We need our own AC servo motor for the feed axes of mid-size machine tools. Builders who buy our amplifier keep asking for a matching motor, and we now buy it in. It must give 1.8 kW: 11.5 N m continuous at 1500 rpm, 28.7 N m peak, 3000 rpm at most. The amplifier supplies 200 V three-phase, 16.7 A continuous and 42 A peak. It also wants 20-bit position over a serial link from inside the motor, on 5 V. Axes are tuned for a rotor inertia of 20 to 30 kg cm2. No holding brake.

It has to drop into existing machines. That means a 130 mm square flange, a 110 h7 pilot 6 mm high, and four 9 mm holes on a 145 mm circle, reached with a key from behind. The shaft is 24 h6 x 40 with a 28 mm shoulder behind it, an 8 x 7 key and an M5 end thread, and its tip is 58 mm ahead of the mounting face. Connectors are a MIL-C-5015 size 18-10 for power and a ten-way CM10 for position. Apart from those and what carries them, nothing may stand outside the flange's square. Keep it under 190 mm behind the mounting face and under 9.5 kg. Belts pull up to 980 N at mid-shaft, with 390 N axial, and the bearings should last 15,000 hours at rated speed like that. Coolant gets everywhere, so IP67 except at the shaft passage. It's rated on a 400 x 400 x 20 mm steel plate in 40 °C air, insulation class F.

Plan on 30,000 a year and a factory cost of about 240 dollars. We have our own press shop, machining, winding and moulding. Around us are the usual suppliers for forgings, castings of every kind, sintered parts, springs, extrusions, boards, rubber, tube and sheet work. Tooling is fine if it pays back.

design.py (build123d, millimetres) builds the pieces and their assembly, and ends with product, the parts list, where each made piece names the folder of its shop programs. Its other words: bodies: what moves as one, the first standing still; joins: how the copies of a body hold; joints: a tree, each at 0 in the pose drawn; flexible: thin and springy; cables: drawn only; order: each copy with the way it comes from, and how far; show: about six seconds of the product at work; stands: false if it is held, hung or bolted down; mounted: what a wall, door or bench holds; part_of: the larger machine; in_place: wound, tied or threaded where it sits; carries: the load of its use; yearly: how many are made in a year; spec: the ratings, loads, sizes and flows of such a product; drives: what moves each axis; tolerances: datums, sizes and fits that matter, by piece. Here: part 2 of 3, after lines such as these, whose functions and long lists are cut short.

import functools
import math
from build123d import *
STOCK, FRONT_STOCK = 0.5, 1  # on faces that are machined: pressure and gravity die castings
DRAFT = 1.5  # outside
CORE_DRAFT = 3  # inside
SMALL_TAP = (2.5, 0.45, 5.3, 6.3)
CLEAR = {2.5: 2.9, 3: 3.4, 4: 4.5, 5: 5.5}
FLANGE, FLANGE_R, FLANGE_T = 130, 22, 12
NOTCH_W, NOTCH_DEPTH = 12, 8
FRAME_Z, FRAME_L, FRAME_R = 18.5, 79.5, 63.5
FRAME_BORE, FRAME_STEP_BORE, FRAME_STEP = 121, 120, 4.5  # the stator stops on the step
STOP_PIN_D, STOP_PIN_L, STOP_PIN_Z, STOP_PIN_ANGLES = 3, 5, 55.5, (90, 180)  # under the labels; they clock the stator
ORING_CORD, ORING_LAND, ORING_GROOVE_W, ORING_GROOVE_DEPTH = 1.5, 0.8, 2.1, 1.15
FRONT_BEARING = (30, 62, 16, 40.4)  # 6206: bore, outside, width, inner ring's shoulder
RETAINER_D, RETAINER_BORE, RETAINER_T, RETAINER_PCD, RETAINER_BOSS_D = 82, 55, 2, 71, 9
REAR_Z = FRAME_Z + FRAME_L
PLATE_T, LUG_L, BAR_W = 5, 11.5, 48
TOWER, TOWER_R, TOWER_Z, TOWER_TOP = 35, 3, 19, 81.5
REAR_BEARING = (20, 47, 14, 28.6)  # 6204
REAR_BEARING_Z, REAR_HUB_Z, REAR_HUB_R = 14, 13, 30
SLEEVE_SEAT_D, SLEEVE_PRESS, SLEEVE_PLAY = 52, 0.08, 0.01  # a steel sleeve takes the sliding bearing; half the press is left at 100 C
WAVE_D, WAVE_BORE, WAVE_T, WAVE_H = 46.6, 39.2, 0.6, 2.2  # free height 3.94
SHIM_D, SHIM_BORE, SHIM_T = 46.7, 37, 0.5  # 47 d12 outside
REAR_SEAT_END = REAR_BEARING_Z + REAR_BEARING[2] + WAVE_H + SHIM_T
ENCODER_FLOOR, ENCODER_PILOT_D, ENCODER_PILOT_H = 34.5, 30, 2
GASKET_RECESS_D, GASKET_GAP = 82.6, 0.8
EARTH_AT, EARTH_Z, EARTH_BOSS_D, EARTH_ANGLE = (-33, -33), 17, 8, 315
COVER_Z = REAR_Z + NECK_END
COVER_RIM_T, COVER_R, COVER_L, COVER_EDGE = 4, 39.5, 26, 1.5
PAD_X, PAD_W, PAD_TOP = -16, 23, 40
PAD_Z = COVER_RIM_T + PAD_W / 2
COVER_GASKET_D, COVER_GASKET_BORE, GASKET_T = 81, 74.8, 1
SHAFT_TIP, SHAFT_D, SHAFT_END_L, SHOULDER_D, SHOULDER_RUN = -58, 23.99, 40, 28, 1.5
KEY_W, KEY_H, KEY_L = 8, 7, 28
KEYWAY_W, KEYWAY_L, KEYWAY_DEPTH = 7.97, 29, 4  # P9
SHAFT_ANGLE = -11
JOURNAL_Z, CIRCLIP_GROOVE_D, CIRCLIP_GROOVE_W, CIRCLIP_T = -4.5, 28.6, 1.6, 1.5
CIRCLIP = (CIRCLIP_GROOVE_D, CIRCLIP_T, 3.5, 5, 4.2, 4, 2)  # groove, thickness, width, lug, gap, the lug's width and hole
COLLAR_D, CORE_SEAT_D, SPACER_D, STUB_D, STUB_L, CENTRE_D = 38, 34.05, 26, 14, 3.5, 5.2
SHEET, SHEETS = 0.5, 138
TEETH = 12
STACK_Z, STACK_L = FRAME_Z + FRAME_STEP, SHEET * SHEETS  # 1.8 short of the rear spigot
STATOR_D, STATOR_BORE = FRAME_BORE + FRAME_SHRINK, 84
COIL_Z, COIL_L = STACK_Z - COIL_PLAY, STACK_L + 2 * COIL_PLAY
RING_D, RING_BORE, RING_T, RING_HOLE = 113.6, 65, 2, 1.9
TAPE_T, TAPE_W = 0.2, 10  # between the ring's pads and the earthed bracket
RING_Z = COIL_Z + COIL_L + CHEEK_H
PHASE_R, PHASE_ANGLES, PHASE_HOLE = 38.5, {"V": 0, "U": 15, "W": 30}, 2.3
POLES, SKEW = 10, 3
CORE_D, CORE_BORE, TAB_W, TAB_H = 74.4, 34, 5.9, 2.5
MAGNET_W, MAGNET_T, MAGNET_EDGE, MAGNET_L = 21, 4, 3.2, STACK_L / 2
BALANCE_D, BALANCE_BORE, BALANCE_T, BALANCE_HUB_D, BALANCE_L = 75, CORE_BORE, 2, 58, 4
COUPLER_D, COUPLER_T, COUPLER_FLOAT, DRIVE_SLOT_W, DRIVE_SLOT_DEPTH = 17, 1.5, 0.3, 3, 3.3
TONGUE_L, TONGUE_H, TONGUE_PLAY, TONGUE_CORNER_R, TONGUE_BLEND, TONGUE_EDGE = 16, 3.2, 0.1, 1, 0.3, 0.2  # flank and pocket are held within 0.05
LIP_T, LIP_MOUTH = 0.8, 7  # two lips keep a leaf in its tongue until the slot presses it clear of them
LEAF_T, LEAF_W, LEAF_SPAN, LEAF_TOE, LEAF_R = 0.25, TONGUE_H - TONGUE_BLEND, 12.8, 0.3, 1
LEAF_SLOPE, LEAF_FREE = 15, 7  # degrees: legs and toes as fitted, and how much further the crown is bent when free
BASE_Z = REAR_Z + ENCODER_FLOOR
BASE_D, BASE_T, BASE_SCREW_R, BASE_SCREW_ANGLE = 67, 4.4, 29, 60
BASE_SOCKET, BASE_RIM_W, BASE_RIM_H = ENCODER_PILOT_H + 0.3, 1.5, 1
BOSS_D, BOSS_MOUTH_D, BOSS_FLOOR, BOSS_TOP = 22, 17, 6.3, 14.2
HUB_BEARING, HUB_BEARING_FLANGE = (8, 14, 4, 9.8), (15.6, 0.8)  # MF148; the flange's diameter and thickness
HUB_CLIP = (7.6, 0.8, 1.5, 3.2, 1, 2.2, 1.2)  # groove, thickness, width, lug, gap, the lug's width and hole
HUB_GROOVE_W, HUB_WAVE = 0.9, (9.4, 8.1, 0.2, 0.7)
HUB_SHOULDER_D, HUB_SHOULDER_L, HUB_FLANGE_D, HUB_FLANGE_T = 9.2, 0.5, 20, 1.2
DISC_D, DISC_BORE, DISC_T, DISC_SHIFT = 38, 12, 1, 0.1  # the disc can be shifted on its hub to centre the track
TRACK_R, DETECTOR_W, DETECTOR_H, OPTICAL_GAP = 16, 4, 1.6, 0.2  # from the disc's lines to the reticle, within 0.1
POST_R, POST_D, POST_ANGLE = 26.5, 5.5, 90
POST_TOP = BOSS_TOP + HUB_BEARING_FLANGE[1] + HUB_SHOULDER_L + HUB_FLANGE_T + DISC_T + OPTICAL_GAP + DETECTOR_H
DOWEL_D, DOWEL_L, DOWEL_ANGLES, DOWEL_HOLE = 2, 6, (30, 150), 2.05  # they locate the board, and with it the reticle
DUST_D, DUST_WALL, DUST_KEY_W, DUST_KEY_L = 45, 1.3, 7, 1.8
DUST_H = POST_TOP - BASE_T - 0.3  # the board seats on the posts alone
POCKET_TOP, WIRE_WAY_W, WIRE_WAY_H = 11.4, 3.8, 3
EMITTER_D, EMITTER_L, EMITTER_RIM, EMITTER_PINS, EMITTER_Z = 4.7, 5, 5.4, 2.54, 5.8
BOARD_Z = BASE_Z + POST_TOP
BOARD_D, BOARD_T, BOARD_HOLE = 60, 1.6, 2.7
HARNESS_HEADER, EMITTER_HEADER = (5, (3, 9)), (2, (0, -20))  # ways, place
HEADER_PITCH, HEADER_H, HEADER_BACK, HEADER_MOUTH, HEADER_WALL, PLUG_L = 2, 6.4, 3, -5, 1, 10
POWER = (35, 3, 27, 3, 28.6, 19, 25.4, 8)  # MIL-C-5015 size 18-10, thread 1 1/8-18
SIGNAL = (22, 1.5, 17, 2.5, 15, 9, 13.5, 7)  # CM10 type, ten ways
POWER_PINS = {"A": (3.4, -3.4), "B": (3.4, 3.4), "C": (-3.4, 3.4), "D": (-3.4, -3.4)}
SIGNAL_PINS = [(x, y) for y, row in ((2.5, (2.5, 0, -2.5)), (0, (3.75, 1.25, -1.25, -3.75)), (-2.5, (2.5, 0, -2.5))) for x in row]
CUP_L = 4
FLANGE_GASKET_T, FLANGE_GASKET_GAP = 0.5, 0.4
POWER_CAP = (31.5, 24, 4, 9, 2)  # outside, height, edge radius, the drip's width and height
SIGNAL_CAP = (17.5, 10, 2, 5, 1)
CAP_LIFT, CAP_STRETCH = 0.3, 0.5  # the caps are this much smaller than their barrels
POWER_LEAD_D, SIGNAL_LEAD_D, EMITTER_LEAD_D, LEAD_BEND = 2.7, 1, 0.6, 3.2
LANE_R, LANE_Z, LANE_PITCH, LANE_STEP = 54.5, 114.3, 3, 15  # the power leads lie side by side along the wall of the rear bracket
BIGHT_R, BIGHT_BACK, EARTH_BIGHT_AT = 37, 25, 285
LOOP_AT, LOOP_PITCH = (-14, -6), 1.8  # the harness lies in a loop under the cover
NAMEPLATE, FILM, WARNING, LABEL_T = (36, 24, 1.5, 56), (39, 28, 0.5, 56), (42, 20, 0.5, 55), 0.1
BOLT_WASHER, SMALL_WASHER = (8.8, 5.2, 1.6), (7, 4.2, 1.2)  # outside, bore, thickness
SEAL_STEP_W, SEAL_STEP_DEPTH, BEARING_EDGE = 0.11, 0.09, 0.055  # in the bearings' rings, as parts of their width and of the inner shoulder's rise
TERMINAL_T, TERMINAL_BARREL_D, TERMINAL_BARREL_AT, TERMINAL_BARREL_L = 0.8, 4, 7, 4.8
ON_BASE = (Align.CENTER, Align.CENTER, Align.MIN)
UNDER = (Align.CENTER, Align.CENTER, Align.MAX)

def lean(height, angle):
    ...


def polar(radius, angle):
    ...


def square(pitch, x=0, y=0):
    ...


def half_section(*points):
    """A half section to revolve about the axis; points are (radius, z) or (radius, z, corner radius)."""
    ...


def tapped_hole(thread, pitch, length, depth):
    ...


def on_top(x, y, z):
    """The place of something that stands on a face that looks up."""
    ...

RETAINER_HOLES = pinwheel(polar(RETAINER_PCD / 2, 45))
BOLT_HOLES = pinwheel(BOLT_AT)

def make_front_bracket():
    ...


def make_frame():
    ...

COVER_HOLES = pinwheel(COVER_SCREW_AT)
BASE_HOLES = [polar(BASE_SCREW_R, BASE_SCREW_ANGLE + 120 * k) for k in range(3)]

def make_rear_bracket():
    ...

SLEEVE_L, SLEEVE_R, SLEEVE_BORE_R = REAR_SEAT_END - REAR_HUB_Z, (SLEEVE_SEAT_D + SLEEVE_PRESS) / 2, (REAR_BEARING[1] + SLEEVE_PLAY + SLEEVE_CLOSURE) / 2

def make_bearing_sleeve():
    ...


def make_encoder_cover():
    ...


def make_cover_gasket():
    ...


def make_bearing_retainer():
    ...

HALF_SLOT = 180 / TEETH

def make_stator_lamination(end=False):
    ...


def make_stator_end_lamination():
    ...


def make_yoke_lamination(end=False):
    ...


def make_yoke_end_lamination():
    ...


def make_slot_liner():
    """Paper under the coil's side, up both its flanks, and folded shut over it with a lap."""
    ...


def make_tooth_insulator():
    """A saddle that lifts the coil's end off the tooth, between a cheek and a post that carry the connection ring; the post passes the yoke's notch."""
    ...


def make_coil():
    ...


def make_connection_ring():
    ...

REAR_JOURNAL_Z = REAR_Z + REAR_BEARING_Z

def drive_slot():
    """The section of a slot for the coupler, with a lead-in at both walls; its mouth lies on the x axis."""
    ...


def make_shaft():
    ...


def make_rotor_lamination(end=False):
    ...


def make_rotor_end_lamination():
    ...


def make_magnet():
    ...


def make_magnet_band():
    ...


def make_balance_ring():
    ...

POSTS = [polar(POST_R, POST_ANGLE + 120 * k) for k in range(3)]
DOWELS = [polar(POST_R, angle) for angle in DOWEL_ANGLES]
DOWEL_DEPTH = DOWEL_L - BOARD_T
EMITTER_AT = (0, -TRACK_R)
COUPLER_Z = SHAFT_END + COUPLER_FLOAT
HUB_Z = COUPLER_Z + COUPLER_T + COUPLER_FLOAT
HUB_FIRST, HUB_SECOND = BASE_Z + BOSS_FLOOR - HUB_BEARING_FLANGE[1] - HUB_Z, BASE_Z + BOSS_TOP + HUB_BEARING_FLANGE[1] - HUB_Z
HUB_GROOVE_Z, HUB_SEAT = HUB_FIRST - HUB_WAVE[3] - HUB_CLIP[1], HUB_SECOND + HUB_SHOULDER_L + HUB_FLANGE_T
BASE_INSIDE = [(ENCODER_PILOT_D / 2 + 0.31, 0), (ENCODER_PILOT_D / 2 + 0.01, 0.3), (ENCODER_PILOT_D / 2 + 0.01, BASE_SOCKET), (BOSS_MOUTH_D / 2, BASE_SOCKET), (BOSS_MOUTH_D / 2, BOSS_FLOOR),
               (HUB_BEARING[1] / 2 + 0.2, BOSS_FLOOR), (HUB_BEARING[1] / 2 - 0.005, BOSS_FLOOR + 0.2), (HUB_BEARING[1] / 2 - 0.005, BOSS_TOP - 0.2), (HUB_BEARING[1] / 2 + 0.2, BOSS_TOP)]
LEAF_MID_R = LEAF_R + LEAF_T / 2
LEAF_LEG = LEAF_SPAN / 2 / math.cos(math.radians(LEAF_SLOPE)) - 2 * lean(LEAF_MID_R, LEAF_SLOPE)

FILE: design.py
LEAF_H = polar(LEAF_LEG + 2 * lean(LEAF_MID_R, LEAF_SLOPE / 2), LEAF_SLOPE)[1] + LEAF_T
LEAF_FLOOR = DRIVE_SLOT_W / 2 - LEAF_H
# The roots of the shaft's and the hub's tongue: x runs along the slot, y toward the wall that the leaf presses
TONGUE_ROOTS = [Plane((0, 0, 0), x_dir=(0, 1, 0), z_dir=(0, 0, -1)), Plane.XY.offset(COUPLER_T)]
LEAF_SEATS = [root.location * Pos(0, LEAF_FLOOR, TONGUE_H - LEAF_W / 2) * Rot(-90, 0, 0) for root in TONGUE_ROOTS]


def tongue_outline():
    """A solid flank that drives, and behind it the leaf's pocket, with a lip over each end."""
    face = DRIVE_SLOT_W / 2 - TONGUE_PLAY
    with BuildSketch() as outline:
        with Locations((0, -TONGUE_PLAY / 2)):
            RectangleRounded(TONGUE_L, DRIVE_SLOT_W - TONGUE_PLAY, TONGUE_CORNER_R)
        rim = outline.vertices()
        with Locations((0, LEAF_FLOOR)):
            Rectangle(TONGUE_L - 2 * LIP_T, face - LIP_T - LEAF_FLOOR, align=(Align.CENTER, Align.MIN), mode=Mode.SUBTRACT)
            Rectangle(LIP_MOUTH, LEAF_H, align=(Align.CENTER, Align.MIN), mode=Mode.SUBTRACT)
        fillet([corner for corner in outline.vertices() if corner not in rim], TONGUE_BLEND)
    return outline.sketch


def make_coupler():
    """The Oldham coupling's cross: one tongue slides in the shaft's slot, the other in the hub's."""
    with BuildPart() as coupler:
        Cylinder(COUPLER_D / 2, COUPLER_T, align=ON_BASE)
        for root in TONGUE_ROOTS:
            extrude(root * tongue_outline(), TONGUE_H)
        front_tip, front, rear, rear_tip = coupler.faces().filter_by(Plane.XY).sort_by(Axis.Z)
        fillet(front.inner_wires().edges() + rear.inner_wires().edges(), TONGUE_BLEND)
        chamfer(front_tip.edges() + rear_tip.edges(), TONGUE_EDGE)
    return coupler.part


def make_coupler_leaf():
    """A bow that stands on two rounded heels; its crown bears on one wall of the slot, and holds the tongue's flank against the other."""
    # Its legs curve slightly under the load, and are drawn straight
    with BuildPart() as leaf:
        with BuildSketch(Plane.XZ):
            with BuildLine():
                for side in (-LEAF_T / 2, LEAF_T / 2):
                    crown = JernArc((0, LEAF_H - LEAF_T / 2 + side), (1, 0), LEAF_MID_R + side, -LEAF_SLOPE)
                    leg = PolarLine(crown @ 1, LEAF_LEG, -LEAF_SLOPE)
                    heel = JernArc(leg @ 1, leg % 1, LEAF_MID_R - side, 2 * LEAF_SLOPE)
                    toe = PolarLine(heel @ 1, LEAF_TOE, LEAF_SLOPE)
                PolarLine(crown @ 0, LEAF_T, -90)
                PolarLine(toe @ 1, LEAF_T, LEAF_SLOPE - 90)
            make_face()
            mirror(about=Plane.YZ)
        extrude(amount=LEAF_W / 2, both=True)
    return leaf.part


@functools.cache
def base_casting():
    """The encoder base as it leaves the die, which parts at its underside."""
    socket_r, mouth_r, bore_r, top = ENCODER_PILOT_D / 2 - STOCK, BOSS_MOUTH_D / 2 - STOCK, HUB_BEARING[1] / 2 - STOCK, BOSS_TOP + STOCK
    socket, floor, rim_r = BASE_SOCKET - STOCK, BOSS_FLOOR - STOCK, DUST_D / 2 + 0.1
    with BuildPart() as casting:
        with BuildSketch(Plane.XY.offset(-STOCK)):
            Circle(BASE_D / 2)
        extrude(amount=BASE_T + STOCK, taper=CORE_DRAFT)
        revolve(half_section((0, BASE_T), (BOSS_D / 2 + lean(top - BASE_T, DRAFT), BASE_T), (BOSS_D / 2, top), (0, top)), Axis.Z)
        revolve(half_section((rim_r, BASE_T), (rim_r + 0.2, BASE_T + BASE_RIM_H), (rim_r + BASE_RIM_W, BASE_T + BASE_RIM_H), (rim_r + BASE_RIM_W + 0.2, BASE_T)), Axis.Z)  # pilots the dust ring
        with BuildSketch(Plane.XY.offset(POST_TOP + STOCK)):
            with Locations(POSTS + DOWELS):
                Circle(POST_D / 2)
        extrude(amount=BASE_T - POST_TOP - STOCK, taper=-DRAFT)
        revolve(half_section((0, -STOCK), (socket_r + 0.2, -STOCK), (socket_r, socket), (mouth_r + 0.2, socket), (mouth_r - 0.1, floor), (bore_r - lean(top - floor, CORE_DRAFT) + 0.2, floor),
                             (bore_r + 0.2, top), (0, top)), Axis.Z, mode=Mode.SUBTRACT)
        with BuildSketch(Plane.XY.offset(BASE_T - DUST_KEY_L - 0.2)):
            with Locations((0, -DUST_D / 2 + 1)):
                RectangleRounded(DUST_KEY_W, 2.6, 0.5)  # for the dust ring's keys
        extrude(amount=DUST_KEY_L + 0.2 + BASE_RIM_H, taper=-5, mode=Mode.SUBTRACT)
    return casting.part


def make_encoder_base():
    with BuildPart() as base:
        add(base_casting())
        revolve(half_section((0, -2), (BASE_D, -2), (BASE_D, 0), *BASE_INSIDE, (BOSS_D / 2 + 1, BOSS_TOP), (BOSS_D / 2 + 1, POST_TOP), (BASE_D, POST_TOP), (BASE_D, POST_TOP + 2), (0, POST_TOP + 2)), Axis.Z, mode=Mode.SUBTRACT)
        with Locations(BASE_HOLES):
            Hole(CLEAR[3] / 2)
        with Locations((0, 0, POST_TOP)):
            with Locations(POSTS):
                tapped_hole(*SMALL_TAP)
            with Locations(DOWELS):
                CounterBoreHole(DOWEL_D / 2 - 0.1, DOWEL_D / 2, DOWEL_DEPTH, DOWEL_DEPTH + 1)
    return base.part


def make_dust_ring():
    """A wall between base and board, with a pocket that holds the emitter under the disc's track."""
    outer, slope, pocket_r = DUST_D / 2, lean(DUST_H, 0.6), EMITTER_RIM / 2 + 0.1
    with BuildPart() as ring:
        revolve(half_section((outer, 0), (outer - slope, DUST_H), (outer - DUST_WALL, DUST_H), (outer - DUST_WALL - slope, 0)), Axis.Z)
        with BuildSketch():
            with Locations(EMITTER_AT):
                Circle(pocket_r + DUST_WALL)
                with GridLocations(2 * pocket_r + 0.5, 0, 2, 1):
                    Rectangle(DUST_WALL, outer - TRACK_R - 0.8, align=(Align.CENTER, Align.MAX))
        extrude(amount=POCKET_TOP, taper=0.8)
        with BuildSketch():
            with Locations((0, -outer + 0.9)), GridLocations(DUST_KEY_W - DUST_WALL, 0, 2, 1):
                Rectangle(DUST_WALL, 1)  # keys in the base
        extrude(amount=-DUST_KEY_L, taper=2)
        bore = half_section((0, 0), (pocket_r + 0.1, 0), (pocket_r, EMITTER_Z + 0.4), (EMITTER_D / 2 + 0.1, EMITTER_Z + 0.4), (EMITTER_D / 2 + 0.02, POCKET_TOP), (0, POCKET_TOP))
        revolve(Pos(*EMITTER_AT) * bore, Axis((*EMITTER_AT, 0), (0, 0, 1)), mode=Mode.SUBTRACT)
        add(wire_way(), mode=Mode.SUBTRACT)
    return ring.part


def wire_way():
    """The notch by which the emitter's wires leave the dust ring."""
    with BuildPart() as notch:
        with BuildSketch(Plane.XZ.offset(TRACK_R)):
            Trapezoid(WIRE_WAY_W + 0.4, WIRE_WAY_H, 86, align=(Align.CENTER, Align.MIN))
        extrude(amount=DUST_D / 2 - TRACK_R + 1)
    return notch.part


# The bearing next to the disc is pressed on; the other slides, and a wave washer preloads both
HUB_SLIDE_R, HUB_PRESS_R, HUB_PRESS_Z, HUB_SPIGOT_R = HUB_BEARING[0] / 2 - 0.002, HUB_BEARING[0] / 2 + 0.003, HUB_SECOND - HUB_BEARING[2] - 0.5, DISC_BORE / 2 - DISC_SHIFT


def hub_contour(stock=0):
    """The hub's outline, with stock for grinding on the bearings' seats."""
    return [(HUB_SLIDE_R - 0.3, 0), (HUB_SLIDE_R + stock, 0.3 + stock), (HUB_SLIDE_R + stock, HUB_PRESS_Z - 0.3), (HUB_PRESS_R + stock, HUB_PRESS_Z), (HUB_PRESS_R + stock, HUB_SECOND),
            (HUB_SHOULDER_D / 2, HUB_SECOND), (HUB_SHOULDER_D / 2, HUB_SEAT - HUB_FLANGE_T), (HUB_FLANGE_D / 2, HUB_SEAT - HUB_FLANGE_T), (HUB_FLANGE_D / 2, HUB_SEAT),
            (HUB_SPIGOT_R, HUB_SEAT), (HUB_SPIGOT_R, HUB_SEAT + DISC_T - 0.3), (HUB_SPIGOT_R - 0.3, HUB_SEAT + DISC_T)]


def make_encoder_hub():
    groove = HUB_GROOVE_Z, HUB_GROOVE_Z + HUB_GROOVE_W
    with BuildPart() as hub:
        revolve(half_section((0, 0), *hub_contour(), (0, HUB_SEAT + DISC_T)), Axis.Z)
        revolve(half_section((HUB_CLIP[0] / 2, groove[0]), (HUB_BEARING[0], groove[0]), (HUB_BEARING[0], groove[1]), (HUB_CLIP[0] / 2, groove[1])), Axis.Z, mode=Mode.SUBTRACT)
        extrude(Plane.YZ * drive_slot(), HUB_BEARING[0], both=True, mode=Mode.SUBTRACT)
    return hub.part


def make_encoder_board():
    with BuildPart() as board:
        Cylinder(BOARD_D / 2, BOARD_T, align=ON_BASE)
        with Locations(POSTS):
            Hole(BOARD_HOLE / 2)
        with Locations(DOWELS):
            Hole(DOWEL_HOLE / 2)
    return board.part


# ---------------------------------------------------------------- bought parts

def make_ring(outside, bore, thickness):
    with BuildPart() as ring:
        Cylinder(outside / 2, thickness, align=ON_BASE)
        Hole(bore / 2)
    return ring.part


def seal_steps(bore, width, shoulder, gap=0):
    """The inner ring's outside, with a step at each end in which a seal's lip or a shield runs; with a gap, the seal's side."""
    high, step, inset = shoulder / 2 + gap, SEAL_STEP_W * width - gap, BEARING_EDGE * width / 3 if gap else 0
    low = high - SEAL_STEP_DEPTH * (shoulder - bore)
    return [(low, inset), (low, step), (high, step), (high, width - step), (low, width - step), (low, width - inset)]


def make_inner_ring(bore, outside, width, shoulder):
    edge = BEARING_EDGE * width
    with BuildPart() as ring:
        revolve(half_section((bore / 2, 0, edge), *seal_steps(bore, width, shoulder), (bore / 2, width, edge)), Axis.Z)
    return ring.part


def make_outer_ring(bore, outside, width, shoulder, flange=None):
    lips, edge = seal_steps(bore, width, shoulder, 0.05), BEARING_EDGE * width
    rim = outside / 2 - 0.3 * (outside - bore) / 2  # the seals reach to here
    face = [(flange[0] / 2, 0), (flange[0] / 2, flange[1]), (outside / 2, flange[1])] if flange else [(outside / 2, 0, edge)]
    with BuildPart() as ring:
        revolve(half_section((rim, lips[0][1]), (rim, 0), *face, (outside / 2, width, edge), (rim, width), (rim, lips[-1][1]), *lips[::-1]), Axis.Z)
    return ring.part

def make_wave_washer(outside, bore, thickness, height):
    wave = (height - thickness) / 2
    rims = [Edge.make_spline([(*polar(d / 2, a), wave + wave * math.cos(math.radians(3 * a))) for a in range(0, 360, 10)], periodic=True) for d in (bore, outside)]
    with BuildPart() as washer:
        extrude(Face.make_surface_from_curves(*rims), amount=thickness, dir=(0, 0, 1))
    return washer.part


def make_circlip(groove, thickness, width, lug, gap, lug_w, hole):
    inner = groove / 2
    with BuildPart() as clip:
        with BuildSketch():
            with Locations((0, 0.2 * width)):
                Circle(inner + 0.8 * width)
            with Locations((0, -0.6 * inner)):
                Rectangle(gap + 2 * lug_w, inner + lug, align=(Align.CENTER, Align.MAX))
            Circle(inner + lug, mode=Mode.INTERSECT)
            Circle(inner, mode=Mode.SUBTRACT)
            Rectangle(gap, inner + 2 * lug, align=(Align.CENTER, Align.MAX), mode=Mode.SUBTRACT)
            with Locations((0, -inner - lug / 2)), GridLocations(gap + lug_w, 0, 2, 1):
                Circle(hole / 2, mode=Mode.SUBTRACT)
        extrude(amount=thickness)
    return clip.part


def make_pin(d, length):
    with BuildPart() as pin:
        Cylinder(d / 2 + 0.005, length, align=ON_BASE)  # m6
        chamfer(pin.edges().filter_by(GeomType.CIRCLE), 0.1 * d)
    return pin.part


def make_o_ring(bore):
    with BuildPart() as ring:
        Torus((bore - ORING_GROOVE_DEPTH) / 2, ORING_CORD / 2)  # squeezed between groove and bore
    return ring.part


def make_key():
    with BuildPart() as key:
        with BuildSketch():
            SlotOverall(KEY_L, KEY_W, rotation=90)
        extrude(amount=KEY_H)
        chamfer(key.edges().filter_by(Plane.XY), 0.3)
    return key.part


def make_socket_screw(d, length):
    head, socket = {3: (5.5, 2.5), 4: (7, 3), 5: (8.5, 4)}[d]
    with BuildPart() as screw:
        revolve(half_section((0, -length), (0.38 * d, -length), (d / 2, -length + 0.12 * d), (d / 2, 0), (head / 2, 0), (head / 2, d, 0.1 * d), (0, d)), Axis.Z)
        with BuildSketch(Plane.XY.offset(d)):
            RegularPolygon(socket / 2, 6, major_radius=False)
        extrude(amount=-0.55 * d, mode=Mode.SUBTRACT)
    return screw.part


def make_button_screw(d, length):
    head, high, socket = 7.6, 2.2, 2.5
    with BuildPart() as screw:
        revolve(half_section((0, -length), (0.38 * d, -length), (d / 2, -length + 0.12 * d), (d / 2, 0), (head / 2, 0), (head / 2, 0.4), (0.33 * head, high, 2), (0, high)), Axis.Z)
        with BuildSketch(Plane.XY.offset(high)):
            RegularPolygon(socket / 2, 6, major_radius=False)
        extrude(amount=-0.6 * high, mode=Mode.SUBTRACT)
    return screw.part


def make_pan_screw(d, length):
    head, high = {2.5: (5, 2.1), 3: (5.6, 2.4), 4: (8, 3.1)}[d]
    with BuildPart() as screw:
        revolve(half_section((0, -length), (0.38 * d, -length), (d / 2, -length + 0.12 * d), (d / 2, 0), (head / 2, 0), (head / 2, high, 0.6 * high), (0, high)), Axis.Z)
        for plane in (Plane.XZ, Plane.YZ):
            with BuildSketch(plane):
                Polygon((-0.55 * d, high), (-0.15 * d, 0.3 * high), (0.15 * d, 0.3 * high), (0.55 * d, high), align=None)
            extrude(amount=0.11 * d, both=True, mode=Mode.SUBTRACT)
    return screw.part


def make_spring_washer(outside, bore, thickness):
    with BuildPart() as washer:
        Cylinder(outside / 2, thickness, align=ON_BASE)
        Hole(bore / 2)
        with Locations(Location((outside / 2, 0, thickness / 2), (30, 0, 0))):
            Box(outside / 2, 0.3, 4 * thickness, mode=Mode.SUBTRACT)
    return washer.part


def make_earth_terminal():
    with BuildPart() as terminal:
        with BuildSketch():
            Circle(4.25)
            Rectangle(TERMINAL_BARREL_AT + 0.6, 0.85 * TERMINAL_BARREL_D, align=(Align.MIN, Align.CENTER))
            Circle(4.3 / 2, mode=Mode.SUBTRACT)
        extrude(amount=TERMINAL_T)
        with BuildSketch(Plane.YZ.offset(TERMINAL_BARREL_AT)):
            with Locations((0, TERMINAL_BARREL_D / 2 + 0.05)):
                Circle(TERMINAL_BARREL_D / 2)
                Circle(TERMINAL_BARREL_D / 2 - TERMINAL_T, mode=Mode.SUBTRACT)
        extrude(amount=TERMINAL_BARREL_L)
    return terminal.part


def make_receptacle(sizes, pins, pin_d):
    """A box-mounting receptacle: its flange lies on z = 0, the pins stand in the barrel and the solder cups hang below."""
    flange, thick, pitch, screw, barrel, length, shell, depth = sizes
    with BuildPart() as receptacle:
        with BuildSketch():
            RectangleRounded(flange, flange, (flange - pitch) / 2 - 0.5)
            with Locations(square(pitch)):
                Circle(screw / 2 + 0.1, mode=Mode.SUBTRACT)
        extrude(amount=thick)
        top, mouth = thick + length, 0.43 * barrel
        revolve(half_section((0, -depth), (shell / 2 - 0.7, -depth), (shell / 2, 0), (barrel / 2, thick), (barrel / 2, top - 0.6), (barrel / 2 - 0.6, top),
                             (mouth, top), (mouth, thick + 0.25 * length), (0, thick + 0.25 * length)), Axis.Z)
        with Locations((0, mouth, thick)):
            Box(0.07 * barrel, 0.08 * barrel, 0.9 * length, align=ON_BASE)  # the key
        with Locations(pins):
            Cylinder(pin_d / 2, thick + 0.8 * length, align=ON_BASE)
            Cylinder(0.75 * pin_d, depth + CUP_L, align=UNDER)
    return receptacle.part


def make_flange_gasket(sizes):
    flange, _, pitch, screw, _, _, shell, _ = sizes
    with BuildPart() as gasket:
        with BuildSketch():
            RectangleRounded(flange - 0.4, flange - 0.4, (flange - pitch) / 2 - 0.5)
            Circle(shell / 2 + 0.9, mode=Mode.SUBTRACT)
            with Locations(square(pitch)):
                Circle(screw / 2 + 0.1, mode=Mode.SUBTRACT)
        extrude(amount=FLANGE_GASKET_T)
    return gasket.part


def make_cap(sizes, barrel):
    """A dip-moulded cap, with the drip on its crown."""
    outside, high, edge, drip, drip_h = sizes
    bore, wall = (barrel - CAP_STRETCH) / 2, (outside - barrel) / 2
    with BuildPart() as cap:
        revolve(half_section((bore, 0), (outside / 2, 0), (outside / 2, high - 0.4, edge), (drip / 2, high, drip / 2), (drip / 12, high + drip_h, drip / 12), (0, high + drip_h),
                             (0, high - wall), (bore, high - wall, max(edge - wall - 0.8, 0.1))), Axis.Z)
    return cap.part


def make_label(length, width, corner, _, thickness=LABEL_T):
    """A film that lies on the tube, on +y."""
    with BuildPart() as label:
        Cylinder(FRAME_R + thickness, length + 2)
        Hole(FRAME_R)
        with BuildSketch(Plane.XZ):
            RectangleRounded(width, length, corner)
        extrude(amount=-FLANGE, mode=Mode.INTERSECT)
    return label.part


def make_nameplate_film():
    whole, plate = make_label(*FILM, 2 * LABEL_T), make_label(*NAMEPLATE)
    with BuildPart() as film:
        add(whole)
        add(plate, mode=Mode.SUBTRACT)
    return film.part


def make_emitter():
    with BuildPart() as emitter:
        revolve(half_section((0, 0), (EMITTER_RIM / 2, 0), (EMITTER_RIM / 2, 0.4), (EMITTER_D / 2, 0.4), (EMITTER_D / 2, EMITTER_L, 1.5), (0, EMITTER_L)), Axis.Z)
        with GridLocations(EMITTER_PINS, 0, 2, 1):
            Cylinder(0.23, 2, align=UNDER)
    return emitter.part


def make_detector():
    with BuildPart() as detector:
        Box(DETECTOR_W, DETECTOR_W, DETECTOR_H, align=UNDER)
    return detector.part


def make_plug(ways, play=0):
    """A plug as it sits in its header, with the key on its top."""
    width, high = HEADER_PITCH * (ways + 1), HEADER_H - 2 * HEADER_WALL
    with BuildPart() as plug:
        with BuildSketch(Plane.XZ.offset(HEADER_WALL - HEADER_BACK)):
            with Locations((0, HEADER_H / 2)):
                Rectangle(width, high)
            with Locations((0, HEADER_H - HEADER_WALL)):
                Rectangle(width / 2 + play, HEADER_WALL + play)
        extrude(amount=PLUG_L)
    return plug.part


def make_header(ways):
    """A side-entry header on the board's surface; its mouth looks to -y."""
    socket = make_plug(ways, 0.2)
    with BuildPart() as header:
        with Locations((0, HEADER_MOUTH)):
            Box(HEADER_PITCH * (ways + 1) + 2 * HEADER_WALL, HEADER_BACK - HEADER_MOUTH, HEADER_H, align=(Align.CENTER, Align.MIN, Align.MIN))
        add(socket, mode=Mode.SUBTRACT)
        with Locations((0, HEADER_BACK)), GridLocations(HEADER_PITCH, 0, ways, 1):
            Box(0.6, 3, 0.3, align=ON_BASE)  # solder tails
    return header.part


# ---------------------------------------------------------------- assembly

MOTOR = Plane((0, 0, FLANGE / 2), x_dir=(0, -1, 0), z_dir=(-1, 0, 0)).location
ROTOR = MOTOR * Rot(0, 0, SHAFT_ANGLE)
FLIP = Rot(180, 0, 0)
POWER_AT = (0, TOWER_TOP + FLANGE_GASKET_GAP, REAR_Z + TOWER_Z)
SIGNAL_AT = (PAD_X, PAD_TOP + FLANGE_GASKET_GAP, COVER_Z + PAD_Z)
DUST_Z = BASE_Z + BASE_T


def at(z, x=0, y=0):
    return MOTOR * Pos(x, y, z)


if __name__ == "__main__":
    stator_sheet, yoke_sheet, rotor_sheet, rotor_end_sheet = make_stator_lamination(), make_yoke_lamination(), make_rotor_lamination(), make_rotor_end_lamination()
    liner, insulator, coil, stop_pin, dowel = make_slot_liner(), make_tooth_insulator(), make_coil(), make_pin(STOP_PIN_D, STOP_PIN_L), make_pin(DOWEL_D, DOWEL_L)
    magnet, balance_ring, bolt, washer = make_magnet(), make_balance_ring(), make_socket_screw(5, 25), make_spring_washer(*BOLT_WASHER)
    retainer_screw, cover_screw = make_button_screw(4, 10), make_socket_screw(3, 10)
    power_screw, small_screw, small_washer = make_pan_screw(3, 8), make_pan_screw(2.5, 6), make_spring_washer(*SMALL_WASHER)
    hub_outer, hub_inner, coupler_leaf = make_outer_ring(*HUB_BEARING, HUB_BEARING_FLANGE), make_inner_ring(*HUB_BEARING), make_coupler_leaf()
    hub_bearings = [Pos(0, 0, HUB_Z + HUB_FIRST), Pos(0, 0, HUB_Z + HUB_SECOND) * FLIP]
    rotor_packs = [ROTOR * Pos(0, 0, STACK_Z), ROTOR * Pos(0, 0, STACK_Z + STACK_L) * Rot(0, 180, 0)]
    teeth = [Rot(0, 0, 2 * HALF_SLOT * k) for k in range(TEETH)]
    bolt_seats = [at(NOTCH_DEPTH, *hole) * FLIP for hole in BOLT_HOLES] + [at(REAR_Z + LUG_L, *hole) for hole in BOLT_HOLES]
    power, signal = MOTOR * on_top(*POWER_AT), MOTOR * on_top(*SIGNAL_AT)
    earth = at(REAR_Z + EARTH_Z, *EARTH_AT) * Rot(0, 0, EARTH_ANGLE) * FLIP
    assembly = Compound(children=[
        at(0) * make_front_bracket(),  # Front bracket-1
        at(FRAME_Z) * make_frame(),  # Frame-1
        at(REAR_Z) * make_rear_bracket(),  # Rear bracket-1
        at(COVER_Z) * make_encoder_cover(),  # Encoder cover-1
        *[seat * washer for seat in bolt_seats],  # Spring washer
        *[seat * Pos(0, 0, BOLT_WASHER[2]) * bolt for seat in bolt_seats],  # Frame bolt
        at(FRAME_Z + ORING_LAND + ORING_GROOVE_W / 2) * make_o_ring(FRAME_STEP_BORE),  # Front O-ring-1
        at(REAR_Z - ORING_LAND - ORING_GROOVE_W / 2) * make_o_ring(FRAME_BORE),  # Rear O-ring-1
        at(COVER_Z - (GASKET_GAP + GASKET_T) / 2) * make_cover_gasket(),  # Cover gasket-1
        *[at(COVER_Z + COVER_RIM_T, *hole) * cover_screw for hole in COVER_HOLES],  # Cover screw
        *[at(STOP_PIN_Z) * Rot(0, 0, angle - 90) * on_top(0, FRAME_R - 0.1 - STOP_PIN_L, 0) * stop_pin for angle in STOP_PIN_ANGLES],  # Stop pin
        *[at(STACK_Z + SHEET * k) * stator_sheet for k in range(SHEETS - 1)],  # Stator lamination
        at(STACK_Z + STACK_L - SHEET) * make_stator_end_lamination(),  # Stator end lamination-1
        *[at(STACK_Z + SHEET * k) * yoke_sheet for k in range(SHEETS - 1)],  # Yoke lamination
        at(STACK_Z + STACK_L - SHEET) * make_yoke_end_lamination(),  # Yoke end lamination-1
        *[at(STACK_Z + STACK_L / 2) * tooth * side * liner for tooth in teeth for side in (Pos(), FLIP)],  # Slot liner
        *[at(COIL_Z) * tooth * FLIP * insulator for tooth in teeth],  # Tooth insulator
        *[at(COIL_Z + COIL_L) * tooth * insulator for tooth in teeth],  # Tooth insulator
        *[at(COIL_Z) * tooth * coil for tooth in teeth],  # Coil
        at(RING_Z) * make_connection_ring(),  # Connection ring-1
        at(RING_Z + (RING_T - TAPE_W) / 2) * make_ring(RING_D + 2 * TAPE_T, RING_D, TAPE_W),  # Insulating tape-1
        ROTOR * make_shaft(),  # Shaft-1
        ROTOR * on_top(0, SHAFT_D / 2 - KEYWAY_DEPTH, SHAFT_TIP + KEYWAY_L - KEY_L / 2) * make_key(),  # Key-1
        ROTOR * Pos(0, 0, STACK_Z) * FLIP * balance_ring,  # Balance ring-1
        ROTOR * Pos(0, 0, STACK_Z + STACK_L) * balance_ring,  # Balance ring-2
        *[pack * Pos(0, 0, SHEET * k) * rotor_sheet for pack in rotor_packs for k in range(SHEETS // 2 - 1)],  # Rotor lamination
        *[pack * Pos(0, 0, MAGNET_L - SHEET) * rotor_end_sheet for pack in rotor_packs],  # Rotor end lamination
        *[ROTOR * Pos(0, 0, STACK_Z + row * MAGNET_L) * Rot(0, 0, 360 / POLES * k + (0.5 - row) * SKEW) * magnet for row in (0, 1) for k in range(POLES)],  # Magnet
        ROTOR * Pos(0, 0, STACK_Z) * make_magnet_band(),  # Magnet band-1
        at(0) * make_outer_ring(*FRONT_BEARING),  # Front bearing outer-1
        ROTOR * make_inner_ring(*FRONT_BEARING),  # Front bearing inner-1
        ROTOR * Pos(0, 0, -CIRCLIP_T) * make_circlip(*CIRCLIP),  # Circlip-1
        at(FRONT_BEARING[2]) * make_bearing_retainer(),  # Bearing retainer-1
        *[at(FRONT_BEARING[2] + RETAINER_T, *hole) * retainer_screw for hole in RETAINER_HOLES],  # Retainer screw
        at(REAR_JOURNAL_Z) * make_outer_ring(*REAR_BEARING),  # Rear bearing outer-1
        ROTOR * Pos(0, 0, REAR_JOURNAL_Z) * make_inner_ring(*REAR_BEARING),  # Rear bearing inner-1
        at(REAR_JOURNAL_Z + REAR_BEARING[2]) * make_wave_washer(WAVE_D, WAVE_BORE, WAVE_T, WAVE_H),  # Wave washer-1
        at(REAR_Z + REAR_HUB_Z) * make_bearing_sleeve(),  # Bearing sleeve-1
        at(REAR_Z + REAR_SEAT_END - SHIM_T) * make_ring(SHIM_D, SHIM_BORE, SHIM_T),  # Shim-1
        earth * make_earth_terminal(),  # Earth terminal-1
        earth * Pos(0, 0, TERMINAL_T) * small_washer,  # Small spring washer-1
        earth * Pos(0, 0, TERMINAL_T + SMALL_WASHER[2]) * make_pan_screw(4, 8),  # Earth screw-1
        at(BASE_Z) * make_encoder_base(),  # Encoder base-1
        *[at(BASE_Z + BASE_T, *hole) * cover_screw for hole in BASE_HOLES],  # Base screw
        at(DUST_Z) * make_dust_ring(),  # Dust ring-1
        at(DUST_Z + EMITTER_Z, *EMITTER_AT) * make_emitter(),  # Emitter-1
        *[at(BOARD_Z - DOWEL_DEPTH, *post) * dowel for post in DOWELS],  # Board dowel
        ROTOR * Pos(0, 0, COUPLER_Z) * make_coupler(),  # Coupler-1
        *[ROTOR * Pos(0, 0, COUPLER_Z) * seat * coupler_leaf for seat in LEAF_SEATS],  # Coupler leaf
        ROTOR * Pos(0, 0, HUB_Z) * make_encoder_hub(),  # Encoder hub-1
        *[MOTOR * seat * hub_outer for seat in hub_bearings],  # Hub bearing outer
        *[ROTOR * seat * hub_inner for seat in hub_bearings],  # Hub bearing inner
        ROTOR * Pos(0, 0, HUB_Z + HUB_FIRST - HUB_WAVE[3]) * make_wave_washer(*HUB_WAVE),  # Hub wave washer-1
        ROTOR * Pos(0, 0, HUB_Z + HUB_GROOVE_Z) * make_circlip(*HUB_CLIP),  # Hub circlip-1
        ROTOR * Pos(0, 0, HUB_Z + HUB_SEAT) * make_ring(DISC_D, DISC_BORE, DISC_T),  # Code disc-1
        at(BOARD_Z) * make_encoder_board(),  # Encoder board-1
        at(BOARD_Z, *EMITTER_AT) * make_detector(),  # Detector-1
        *[at(BOARD_Z + BOARD_T, *post) * small_screw for post in POSTS],  # Board screw
        at(BOARD_Z + BOARD_T, *HARNESS_HEADER[1]) * make_header(HARNESS_HEADER[0]),  # Board header-1
        at(BOARD_Z + BOARD_T, *HARNESS_HEADER[1]) * make_plug(HARNESS_HEADER[0]),  # Harness plug-1
        at(BOARD_Z + BOARD_T, *EMITTER_HEADER[1]) * make_header(EMITTER_HEADER[0]),  # Emitter header-1
        at(BOARD_Z + BOARD_T, *EMITTER_HEADER[1]) * make_plug(EMITTER_HEADER[0]),  # Emitter plug-1
        power * Pos(0, 0, -(FLANGE_GASKET_GAP + FLANGE_GASKET_T) / 2) * make_flange_gasket(POWER),  # Power gasket-1
        power * make_receptacle(POWER, list(POWER_PINS.values()), 2.4),  # Power receptacle-1
        *[power * Pos(*hole, POWER[1]) * power_screw for hole in square(POWER[2])],  # Power receptacle screw
        power * Pos(0, 0, POWER[1] + CAP_LIFT) * make_cap(POWER_CAP, POWER[4]),  # Power cap-1
        signal * Pos(0, 0, -(FLANGE_GASKET_GAP + FLANGE_GASKET_T) / 2) * make_flange_gasket(SIGNAL),  # Encoder gasket-1
        signal * make_receptacle(SIGNAL, SIGNAL_PINS, 1),  # Encoder receptacle-1
        *[signal * Pos(*hole, SIGNAL[1]) * small_screw for hole in square(SIGNAL[2])],  # Encoder receptacle screw
        signal * Pos(0, 0, SIGNAL[1] + CAP_LIFT) * make_cap(SIGNAL_CAP, SIGNAL[4]),  # Encoder cap-1
        at(NAMEPLATE[3]) * make_label(*NAMEPLATE),  # Nameplate-1
        at(FILM[3]) * make_nameplate_film(),  # Nameplate film-1
        at(WARNING[3]) * Rot(0, 0, 90) * make_label(*WARNING),  # Warning label-1
    ])


def place(x, y, z):
    return tuple((MOTOR * Pos(x, y, z)).position)


def way(x, y, z):
    return tuple(Vector(-z, -x, y).normalized())


def copies(name, count, first=1):
    return [f"{name}-{k}" for k in range(first, first + count)]


def put(names, start, travel):
    return {"put": [names] if isinstance(names, str) else names, "from": start, "travel": travel}


def lead(d, finish, corners):
    """A lead in straight runs, with a bend at each corner."""
    corners = [Vector(corner) for corner in corners]
    runs = [(end - start).normalized() for start, end in zip(corners, corners[1:])]
    points = [(corners[0], runs[0])]
    for corner, before, after in zip(corners[1:], runs, runs[1:]):
        cut = lean(LEAD_BEND * d, before.get_angle(after) / 2)
        points += [(corner - before * cut, before), (corner + after * cut, after)]
    return {"d": d, "finish": finish, "through": [["stator", place(*point), way(*heading)] for point, heading in (*points, (corners[-1], runs[-1]))]}


def cup(middle, sizes, pin):
    """The end of a receptacle's solder cup."""
    return middle[0] + pin[0], middle[1] - sizes[7] - CUP_L, middle[2] - pin[1]


def round_to_tower(height, angles, foot, pin):
    """Along the wall to the tower's foot, and up to the receptacle."""
    x, y, z = cup(POWER_AT, POWER, POWER_PINS[pin])
    return [*[(*polar(LANE_R, angle), height) for angle in angles], (x, foot, z), (x, y, z)]


def phase_way(k, phase, pin):
    """From its pad in a bight away from the tower; each next lead lies behind the one before, and turns up inside it."""
    pad, height, turn = polar(PHASE_R, PHASE_ANGLES[phase]), LANE_Z + k * LANE_PITCH, PHASE_ANGLES[phase] - BIGHT_BACK
    start = [(*pad, RING_Z + RING_T), (*pad, height), (*polar(BIGHT_R, turn), height)]
    return [*start, *round_to_tower(height, range(turn, 90 - (k + 1) * LANE_STEP, LANE_STEP), LANE_R - 2 * k * LANE_PITCH, pin)]


def earth_way(pin):
    """From its terminal in a bight away from the tower, and back between the terminal and the hub."""
    barrel_end, height = TERMINAL_BARREL_AT + TERMINAL_BARREL_L, REAR_Z + EARTH_Z - TERMINAL_BARREL_D / 2
    start = [[a + b for a, b in zip(EARTH_AT, polar(along, EARTH_ANGLE))] for along in (barrel_end, barrel_end + 16)]
    bight = [polar(LANE_R, EARTH_BIGHT_AT), *[polar(BIGHT_R - LANE_PITCH, angle) for angle in range(EARTH_BIGHT_AT, 210, -LANE_STEP)]]
    return [*[(*point, height) for point in (*start, *bight)], *round_to_tower(LANE_Z, range(165, 120, -LANE_STEP), LANE_R, pin)]


def contact(header, k):
    """Where a wire leaves the plug that sits in a header."""
    ways, (x, y) = header
    return x + HEADER_PITCH * (k - (ways - 1) / 2), y + HEADER_BACK - HEADER_WALL - PLUG_L, BOARD_Z + BOARD_T + HEADER_H / 2


def harness_way(k, pin):
    """From the plug in a loop to the receptacle, so that the cover comes off far enough to reach the plug."""
    (x, y, z), end = contact(HARNESS_HEADER, k), cup(SIGNAL_AT, SIGNAL, SIGNAL_PINS[pin - 1])
    side, low = (a - k * LOOP_PITCH for a in LOOP_AT)
    return [(x, y, z), (x, low, z), (side, low, z), (side, 0, z), (end[0], end[1] - 10, end[2]), end]


def emitter_way(k):
    """Out through the dust ring's notch, and round the board's edge to the plug."""
    (x, y, z), pin, low, outside = contact(EMITTER_HEADER, k), (k - 0.5) * EMITTER_PINS, DUST_Z + WIRE_WAY_H / 2 + 0.1, -BOARD_D / 2 - 1.7
    return [(pin, -TRACK_R, DUST_Z + EMITTER_Z - 2), (pin, -TRACK_R, low), (pin, outside, low), (x, outside, z), (x, y, z)]


def limits(d, z, band):
    """The band of size on a piece's round face, which has the diameter d at z."""
    return {"features": [{"at": [d / 2, 0, z], "size": band}]}


def pack(sheets, end, start):
    """The steps by which the die stacks a pack on its end sheet."""
    return [{"put": [end]}, *[put(sheet, start, 2) for sheet in sheets[::-1]]]


def interlocks(sheets, end):
    return [[sheet, following, "press"] for sheet, following in zip(sheets, [*sheets[1:], end])]


FRONT, REAR, UP, DOWN = way(0, 0, -1), way(0, 0, 1), way(0, 1, 0), way(0, -1, 0)
STAR = copies("Stator lamination", SHEETS - 1), "Stator end lamination-1"
YOKE = copies("Yoke lamination", SHEETS - 1), "Yoke end lamination-1"
ROTOR_PACKS = [(copies("Rotor lamination", SHEETS // 2 - 1, 1 + k * (SHEETS // 2 - 1)), f"Rotor end lamination-{k + 1}") for k in (0, 1)]
STAR_SHEETS, YOKE_SHEETS = [*STAR[0], STAR[1]], [*YOKE[0], YOKE[1]]
ROTOR_SHEETS = [sheet for sheets, end in ROTOR_PACKS for sheet in (*sheets, end)]
MAGNETS, COILS, LINERS = copies("Magnet", 2 * POLES), copies("Coil", TEETH), [copies("Slot liner", 2, 2 * k + 1) for k in range(TEETH)]
FRONT_INSULATORS, REAR_INSULATORS = copies("Tooth insulator", TEETH), copies("Tooth insulator", TEETH, TEETH + 1)
STOP_PINS = copies("Stop pin", len(STOP_PIN_ANGLES))
PAINT = "#1d1f23 paint"
BEARING_6206 = "deep groove ball bearing 6206-2RZ/C3, non-contact seals, 30 x 62 x 16"
BEARING_6204 = "deep groove ball bearing 6204-2RZ, non-contact seals, 20 x 47 x 14"
BEARING_MF148 = "flanged miniature ball bearing MF148ZZ P5, radial clearance MC5 (13 to 20 um), shielded, 8 x 14 x 4, low-vapour grease for 150 C"
SHEET_STEEL = {"material": "electrical steel M400-50A", "finish": "grey steel"}

product = {
    "name": "AC servo motor 1.8 kW, 130 mm flange",
    "yearly": 30000,
    "pieces": {
        "Front bracket": {"folder": "front_bracket", "material": "aluminium A356", "finish": PAINT},
        "Frame": {"folder": "frame", "material": "aluminium 6063-T6", "finish": PAINT},
        "Rear bracket": {"folder": "rear_bracket", "material": "aluminium A380", "finish": PAINT},
        "Encoder cover": {"folder": "encoder_cover", "material": "aluminium A380", "finish": PAINT},
        "Cover gasket": {"folder": "cover_gasket", "material": "rubber NBR", "finish": "black rubber"},
        "Bearing retainer": {"folder": "bearing_retainer", "material": "structural steel S355", "finish": "zinc steel"},
        "Bearing sleeve": {"folder": "bearing_sleeve", "material": "steel C45", "finish": "bright steel"},
        "Stator lamination": {"folder": "stator_lamination", **SHEET_STEEL},
        "Stator end lamination": {"folder": "stator_end_lamination", **SHEET_STEEL},
        "Yoke lamination": {"folder": "yoke_lamination", **SHEET_STEEL},
        "Yoke end lamination": {"folder": "yoke_end_lamination", **SHEET_STEEL},
        "Tooth insulator": {"folder": "tooth_insulator", "material": "PPS-GF40", "finish": "#d8cdb4 plastic"},
        "Connection ring": {"folder": "connection_ring", "material": "FR4", "finish": "green"},
        "Shaft": {"folder": "shaft", "material": "steel C45", "finish": "bright steel"},
        "Rotor lamination": {"folder": "rotor_lamination", **SHEET_STEEL},
        "Rotor end lamination": {"folder": "rotor_end_lamination", **SHEET_STEEL},
        "Balance ring": {"folder": "balance_ring", "material": "stainless steel 303", "finish": "stainless steel"},
        "Encoder base": {"folder": "encoder_base", "material": "aluminium A380", "finish": "aluminium"},
        "Dust ring": {"folder": "dust_ring", "material": "PBT-GF30", "finish": "black plastic"},
        "Encoder hub": {"folder": "encoder_hub", "material": "stainless steel 303", "finish": "stainless steel"},
        "Coupler": {"folder": "coupler", "material": "PPS-GF40", "finish": "#d8cdb4 plastic"},
        "Coupler leaf": {"folder": "coupler_leaf", "material": "stainless spring steel 301", "finish": "stainless steel", "flexible": True},
        "Encoder board": {"folder": "encoder_board", "material": "FR4", "finish": "green"},
        "Coil": {"bought": "enamelled copper winding wire, 1.69 mm over the enamel, 1.6 mm grade 2 to IEC 60317-13, class 200, 3.3 m from the spool", "material": "copper", "finish": "copper", "grams": 60, "flexible": True},
        "Slot liner": {"bought": "aramid slot paper 0.25 thick, class H, 8 kV, 74.3 x 37 from the roll", "material": "aramid", "finish": "#efe6c8 plastic", "grams": 0.7, "flexible": True},
        "Insulating tape": {"bought": "self-adhesive aramid paper tape 10 x 0.2, class F, 2.5 kV", "material": "aramid", "finish": "#efe6c8 plastic", "grams": 0.7, "flexible": True},
        "Magnet": {"bought": "NdFeB arc magnet N45UH, 21 x 4 x 34.5, nickel plated, 180 C", "material": "NdFeB", "finish": "nickel", "grams": 20.3},
        "Magnet band": {"bought": "aramid thread wetted with epoxy, 0.3 thick as wound", "material": "aramid", "finish": "#c9a63c plastic", "grams": 7},
        "Key": {"bought": "parallel key JIS B 1301, 8 x 7 x 28, round ends", "material": "steel C45", "finish": "bright steel", "grams": 11.5},
        "Front bearing outer": {"bought": BEARING_6206, "material": "bearing steel 100Cr6", "finish": "bright steel", "grams": 135},
        "Front bearing inner": {"bought": BEARING_6206, "material": "bearing steel 100Cr6", "finish": "bright steel", "grams": 65},
        "Rear bearing outer": {"bought": BEARING_6204, "material": "bearing steel 100Cr6", "finish": "bright steel", "grams": 72},
        "Rear bearing inner": {"bought": BEARING_6204, "material": "bearing steel 100Cr6", "finish": "bright steel", "grams": 34},
        "Hub bearing outer": {"bought": BEARING_MF148, "material": "bearing steel 100Cr6", "finish": "bright steel", "grams": 1.5},
        "Hub bearing inner": {"bought": BEARING_MF148, "material": "bearing steel 100Cr6", "finish": "bright steel", "grams": 0.7},
        "Hub circlip": {"bought": "shaft circlip DIN 471 8 x 0.8, groove 7.6 x 0.9", "material": "spring steel", "finish": "blackened spring steel", "grams": 0.2, "flexible": True},
        "Hub wave washer": {"bought": "wave spring washer 9.4 x 8.1 x 0.2, 0.95 high when free, 13 N at 0.7", "material": "spring steel", "finish": "bright steel", "grams": 0.03, "flexible": True},
        "Stop pin": {"bought": "ISO2338 3x5"},
        "Board dowel": {"bought": "ISO2338 2x6"},
        "Circlip": {"bought": "shaft circlip DIN 471 30 x 1.5, groove 28.6 x 1.6", "material": "spring steel", "finish": "blackened spring steel", "grams": 3.2, "flexible": True},
        "Wave washer": {"bought": "wave spring washer for bearing 6204, 46.6 x 39.2 x 0.6, 3.9 high when free, 90 N at 2.2", "material": "spring steel", "finish": "bright steel", "grams": 2.3, "flexible": True},
        "Shim": {"bought": "shim ring DIN 988 37 x 47 x 0.5", "material": "spring steel", "finish": "bright steel", "grams": 2.6},
        "Front O-ring": {"bought": "ORING 117x1.5", "material": "rubber NBR"},

        "Rear O-ring": {"bought": "ORING 118x1.5", "material": "rubber NBR"},
        # All screws but the earth screw go in with thread-locker, which is not listed
        "Frame bolt": {"bought": "ISO4762 M5x25", "finish": "blackened steel"},
        "Spring washer": {"bought": "spring lock washer M5, DIN 7980, square section, 5.1 x 8.8 x 1.6", "material": "spring steel", "finish": "blackened steel", "grams": 0.4},
        "Small spring washer": {"bought": "spring lock washer M4, DIN 7980, square section, 4.1 x 7 x 1.2", "material": "spring steel", "finish": "zinc steel", "grams": 0.2},
        "Cover screw": {"bought": "ISO4762 M3x10", "finish": "blackened steel"},
        "Retainer screw": {"bought": "ISO7380 M4x10"},
        "Base screw": {"bought": "ISO4762 M3x10"},
        "Board screw": {"bought": "ISO7045 M2.5x6"},
        "Earth screw": {"bought": "ISO7045 M4x8"},
        "Power receptacle screw": {"bought": "ISO7045 M3x8", "finish": "zinc steel"},
        "Encoder receptacle screw": {"bought": "ISO7045 M2.5x6", "finish": "zinc steel"},
        "Earth terminal": {"bought": "crimp ring terminal M4, bare, 1.5-2.5 mm2", "material": "copper, tinned", "finish": "tin", "grams": 0.7},
        "Emitter": {"bought": "infrared LED 850 nm with collimating lens, TO-46, 1.5 V 20 mA, 125 C", "material": "steel", "finish": "gold", "grams": 0.3},
        "Code disc": {"bought": "glass code disc 38 x 12 x 1, 1024 lines with index and 10-pole commutation tracks", "material": "glass", "finish": "clear", "grams": 2.6},
        "Detector": {"bought": "encoder photodiode array under a glass reticle for 1024 lines at radius 16, eight diodes, 4 x 4 x 1.6, 125 C", "material": "glass", "finish": "black plastic", "grams": 0.1},
        "Board header": {"bought": "pin header Molex DuraClik 502352-0500, 5 ways, keyed, side entry, 3 A, 125 C", "material": "PA46", "finish": "white plastic", "grams": 0.6},
        "Harness plug": {"bought": "plug housing Molex DuraClik 560123-0500, 5 ways, keyed, with crimp contacts, 3 A, 125 C", "material": "PBT-GF30", "finish": "#d9862b plastic", "grams": 0.6},
        "Emitter header": {"bought": "pin header Molex DuraClik 502352-0200, 2 ways, keyed, side entry, 3 A, 125 C", "material": "PA46", "finish": "white plastic", "grams": 0.3},
        "Emitter plug": {"bought": "plug housing Molex DuraClik 560123-0200, 2 ways, keyed, with crimp contacts, 3 A, 125 C", "material": "PBT-GF30", "finish": "#d9862b plastic", "grams": 0.3},
        "Power receptacle": {"bought": "circular connector receptacle MIL-C-5015 size 18-10, 4 pins, box mounting, 500 V 23 A, IP67", "material": "aluminium", "finish": "#26282c paint", "grams": 38},
        "Encoder receptacle": {"bought": "circular connector receptacle CM10, 10 pins, box mounting, 3 A, IP67", "material": "zinc", "finish": "#26282c paint", "grams": 14},
        "Power gasket": {"bought": "flange gasket for a size 18 receptacle, 0.5 thick", "material": "rubber NBR", "finish": "black rubber", "grams": 0.4},
        "Encoder gasket": {"bought": "flange gasket for a CM10 receptacle, 0.5 thick", "material": "rubber NBR", "finish": "black rubber", "grams": 0.2},
        "Power cap": {"bought": "soft vinyl shipping cap 28 x 22", "material": "soft PVC", "finish": "black plastic", "grams": 5, "flexible": True},
        "Encoder cap": {"bought": "soft vinyl shipping cap 14.5 x 9", "material": "soft PVC", "finish": "black plastic", "grams": 1, "flexible": True},
        "Nameplate": {"bought": "self-adhesive polyester nameplate 36 x 24", "material": "PET", "finish": "#d9dbe0 plastic", "grams": 0.1},
        "Nameplate film": {"bought": "self-adhesive clear polyester film 39 x 28", "material": "PET", "finish": "clear", "grams": 0.2},
        "Warning label": {"bought": "self-adhesive polyester label 42 x 20", "material": "PET", "finish": "#e4e4e0 plastic", "grams": 0.2},
    },
    "bodies": {
        "stator": ["Front bracket-1"],
        "rotor": ["Shaft-1", "Key-1", *copies("Balance ring", 2), *ROTOR_SHEETS, *MAGNETS, "Magnet band-1", "Front bearing inner-1", "Rear bearing inner-1", "Circlip-1",
                  "Coupler-1", *copies("Coupler leaf", 2), "Encoder hub-1", *copies("Hub bearing inner", 2), "Hub wave washer-1", "Hub circlip-1", "Code disc-1"],
    },
    "joins": [
        *[join for sheets, end in (STAR, YOKE, *ROTOR_PACKS) for join in interlocks(sheets, end)],
        *[[tooth, yoke, "press"] for tooth, yoke in zip(STAR_SHEETS, YOKE_SHEETS)],
        # The frame is shrunk on
        *[[sheet, "Frame-1", "press"] for sheet in YOKE_SHEETS],
        *[[pin, "Frame-1", "press"] for pin in STOP_PINS],
        *[[piece, "Shaft-1", "press"] for piece in (*ROTOR_SHEETS, *copies("Balance ring", 2), "Front bearing inner-1", "Rear bearing inner-1", "Key-1")],
        ["Front bearing outer-1", "Front bracket-1", "press"],
        ["Bearing sleeve-1", "Rear bracket-1", "press"],
        *[[magnet, ROTOR_SHEETS[SHEETS // 4 + k // POLES * SHEETS // 2], "glue"] for k, magnet in enumerate(MAGNETS)],
        *[["Magnet band-1", magnet, "tie"] for magnet in MAGNETS],
        *[[insulator, sheet, "glue"] for ends, sheet in ((FRONT_INSULATORS, STAR_SHEETS[0]), (REAR_INSULATORS, STAR_SHEETS[-1])) for insulator in ends],
        *[[liner, other, "glue"] for coil, pair in zip(COILS, LINERS) for liner in pair for other in (coil, STAR_SHEETS[SHEETS // 2])],
        *[[insulator, "Connection ring-1", "glue"] for insulator in REAR_INSULATORS],
        *[[coil, "Connection ring-1", "solder"] for coil in COILS],
        ["Insulating tape-1", "Connection ring-1", "glue"],
        *[[piece, "Encoder base-1", "press"] for piece in (*copies("Hub bearing outer", 2), *copies("Board dowel", 2))],
        ["Hub bearing inner-2", "Encoder hub-1", "press"],
        ["Code disc-1", "Encoder hub-1", "glue"],
        ["Dust ring-1", "Encoder base-1", "glue"],
        ["Emitter-1", "Dust ring-1", "glue"],
        *[[piece, "Encoder board-1", "solder"] for piece in ("Detector-1", "Board header-1", "Emitter header-1")],
        # The plugs are held by their latches and sprung contacts
        ["Harness plug-1", "Board header-1", "press"],
        ["Emitter plug-1", "Emitter header-1", "press"],
        ["Power cap-1", "Power receptacle-1", "press"],
        ["Encoder cap-1", "Encoder receptacle-1", "press"],
        ["Nameplate-1", "Frame-1", "glue"],
        ["Nameplate film-1", "Frame-1", "glue"],
        ["Warning label-1", "Frame-1", "glue"],
    ],
    # These press and shrink fits are drawn at the middle of their bands
    "tolerances": {
        "Frame": limits(FRAME_BORE, FRAME_L / 2, "JS7"),
        **dict.fromkeys(("Yoke lamination", "Yoke end lamination"), limits(STATOR_D, SHEET / 2, [-0.055, 0.055])),
        "Shaft": limits(CORE_SEAT_D, STACK_Z + MAGNET_L, "js6"),
        **dict.fromkeys(("Rotor lamination", "Rotor end lamination"), limits(CORE_BORE, SHEET / 2, [-0.035, 0.035])),
        "Balance ring": limits(BALANCE_BORE, BALANCE_L / 2, "JS7"),
        "Rear bracket": limits(SLEEVE_SEAT_D, REAR_HUB_Z + SLEEVE_L / 2, "JS7"),
        "Bearing sleeve": limits(2 * SLEEVE_R, SLEEVE_L / 2, "js6"),
        "Encoder base": limits(2 * BASE_INSIDE[-2][0], (BOSS_FLOOR + BOSS_TOP) / 2, "JS6"),
    },
    "joints": [{"name": "shaft", "type": "hinge", "on": "stator", "moves": "rotor", "at": place(0, 0, 0), "axis": FRONT}],
    "drives": [{"joint": "shaft", "by": [STAR_SHEETS[SHEETS // 4], "Magnet-1"], "rated": 11.5, "peak": 28.7, "speed": 18000, "brake": False}],
    # Supplies, both from the separate amplifier, which also holds the overload protection and the torque cut-off:
    #   200 V three-phase, 16.7 A rated, 42 A peak: power receptacle A, B, C -> 2.5 mm2 leads U, V, W -> connection ring -> coils -> star point
    #   earth: power receptacle D -> 2.5 mm2 lead -> terminal on the rear bracket
    #   5 V, 0.15 A: encoder receptacle 4 and 9 -> harness -> encoder board -> detector, and by its plug the emitter; 1 and 2 carry the serial pair
    #   frame ground: encoder receptacle 10 -> harness -> plated hole of the board's top screw -> encoder base -> rear bracket
    "cables": [
        *[lead(POWER_LEAD_D, f"{colour} plastic", phase_way(k, phase, pin)) for k, (colour, phase, pin) in enumerate((("white", "V", "B"), ("red", "U", "A"), ("blue", "W", "C")))],
        lead(POWER_LEAD_D, "green plastic", earth_way("D")),
        *[lead(SIGNAL_LEAD_D, f"{colour} plastic", harness_way(k, pin)) for k, (colour, pin) in enumerate((("red", 4), ("black", 9), ("blue", 1), ("white", 2), ("green", 10)))],
        *[lead(EMITTER_LEAD_D, "#d9862b plastic", emitter_way(k)) for k in (0, 1)],
    ],
    "order": [
        {"group": "star", "steps": pack(*STAR, FRONT)},
        {"group": "yoke", "steps": pack(*YOKE, FRONT)},
        # Each coil is wound on an arbor of the tooth's size, over its two insulators and two liners, which are then folded shut
        *[{"group": f"coil {k + 1}", "steps": [
            {"put": LINERS[k][:1]},
            put(FRONT_INSULATORS[k], FRONT, 15),
            put(REAR_INSULATORS[k], REAR, 15),
            put(LINERS[k][1], way(*polar(1, 2 * HALF_SLOT * k - 90), 0), 15),
            {"put": [COILS[k]], "in_place": "wound"}]} for k in range(TEETH)],
        {"group": "wound stator", "steps": [
            {"put": ["@star"]},
            *[put(f"@coil {k + 1}", way(*polar(1, 2 * HALF_SLOT * k), 0), 20) for k in range(TEETH)],
            put("@yoke", FRONT, 85),
            put("Connection ring-1", REAR, 10),
            {"put": ["Insulating tape-1"], "in_place": "wound"}]},
        {"put": ["@wound stator"]},
        {"group": "frame", "steps": [{"put": ["Frame-1"]}, *[put(pin, way(*polar(1, angle), 0), 10) for pin, angle in zip(STOP_PINS, STOP_PIN_ANGLES)]]},
        put("@frame", FRONT, 100),
        {"group": "front pack", "steps": pack(*ROTOR_PACKS[0], FRONT)},
        {"group": "rear pack", "steps": pack(*ROTOR_PACKS[1], REAR)},
        {"group": "rotor", "steps": [
            {"put": ["Shaft-1"]},
            *[put(piece, REAR, 115) for piece in ("Balance ring-1", "@front pack", "@rear pack", "Balance ring-2")],
            *[put(magnet, way(*polar(1, SHAFT_ANGLE + 360 / POLES * k + (0.5 - k // POLES) * SKEW), 0), 10) for k, magnet in enumerate(MAGNETS)],
            {"put": ["Magnet band-1"], "in_place": "wound"},
            put(["Rear bearing inner-1", "Rear bearing outer-1"], REAR, 35)]},
        {"group": "front end", "steps": [
            {"put": ["Front bracket-1"]},
            put("Front O-ring-1", REAR, 10),
            put(["Front bearing inner-1", "Front bearing outer-1"], REAR, 30),
            put("Bearing retainer-1", REAR, 15),
            put(copies("Retainer screw", 4), REAR, 20),
            put("@rotor", REAR, 90),
            put("Circlip-1", FRONT, 60)]},
        put("@front end", FRONT, 140),
        put(copies("Spring washer", 4), FRONT, 15),
        put(copies("Frame bolt", 4), FRONT, 35),
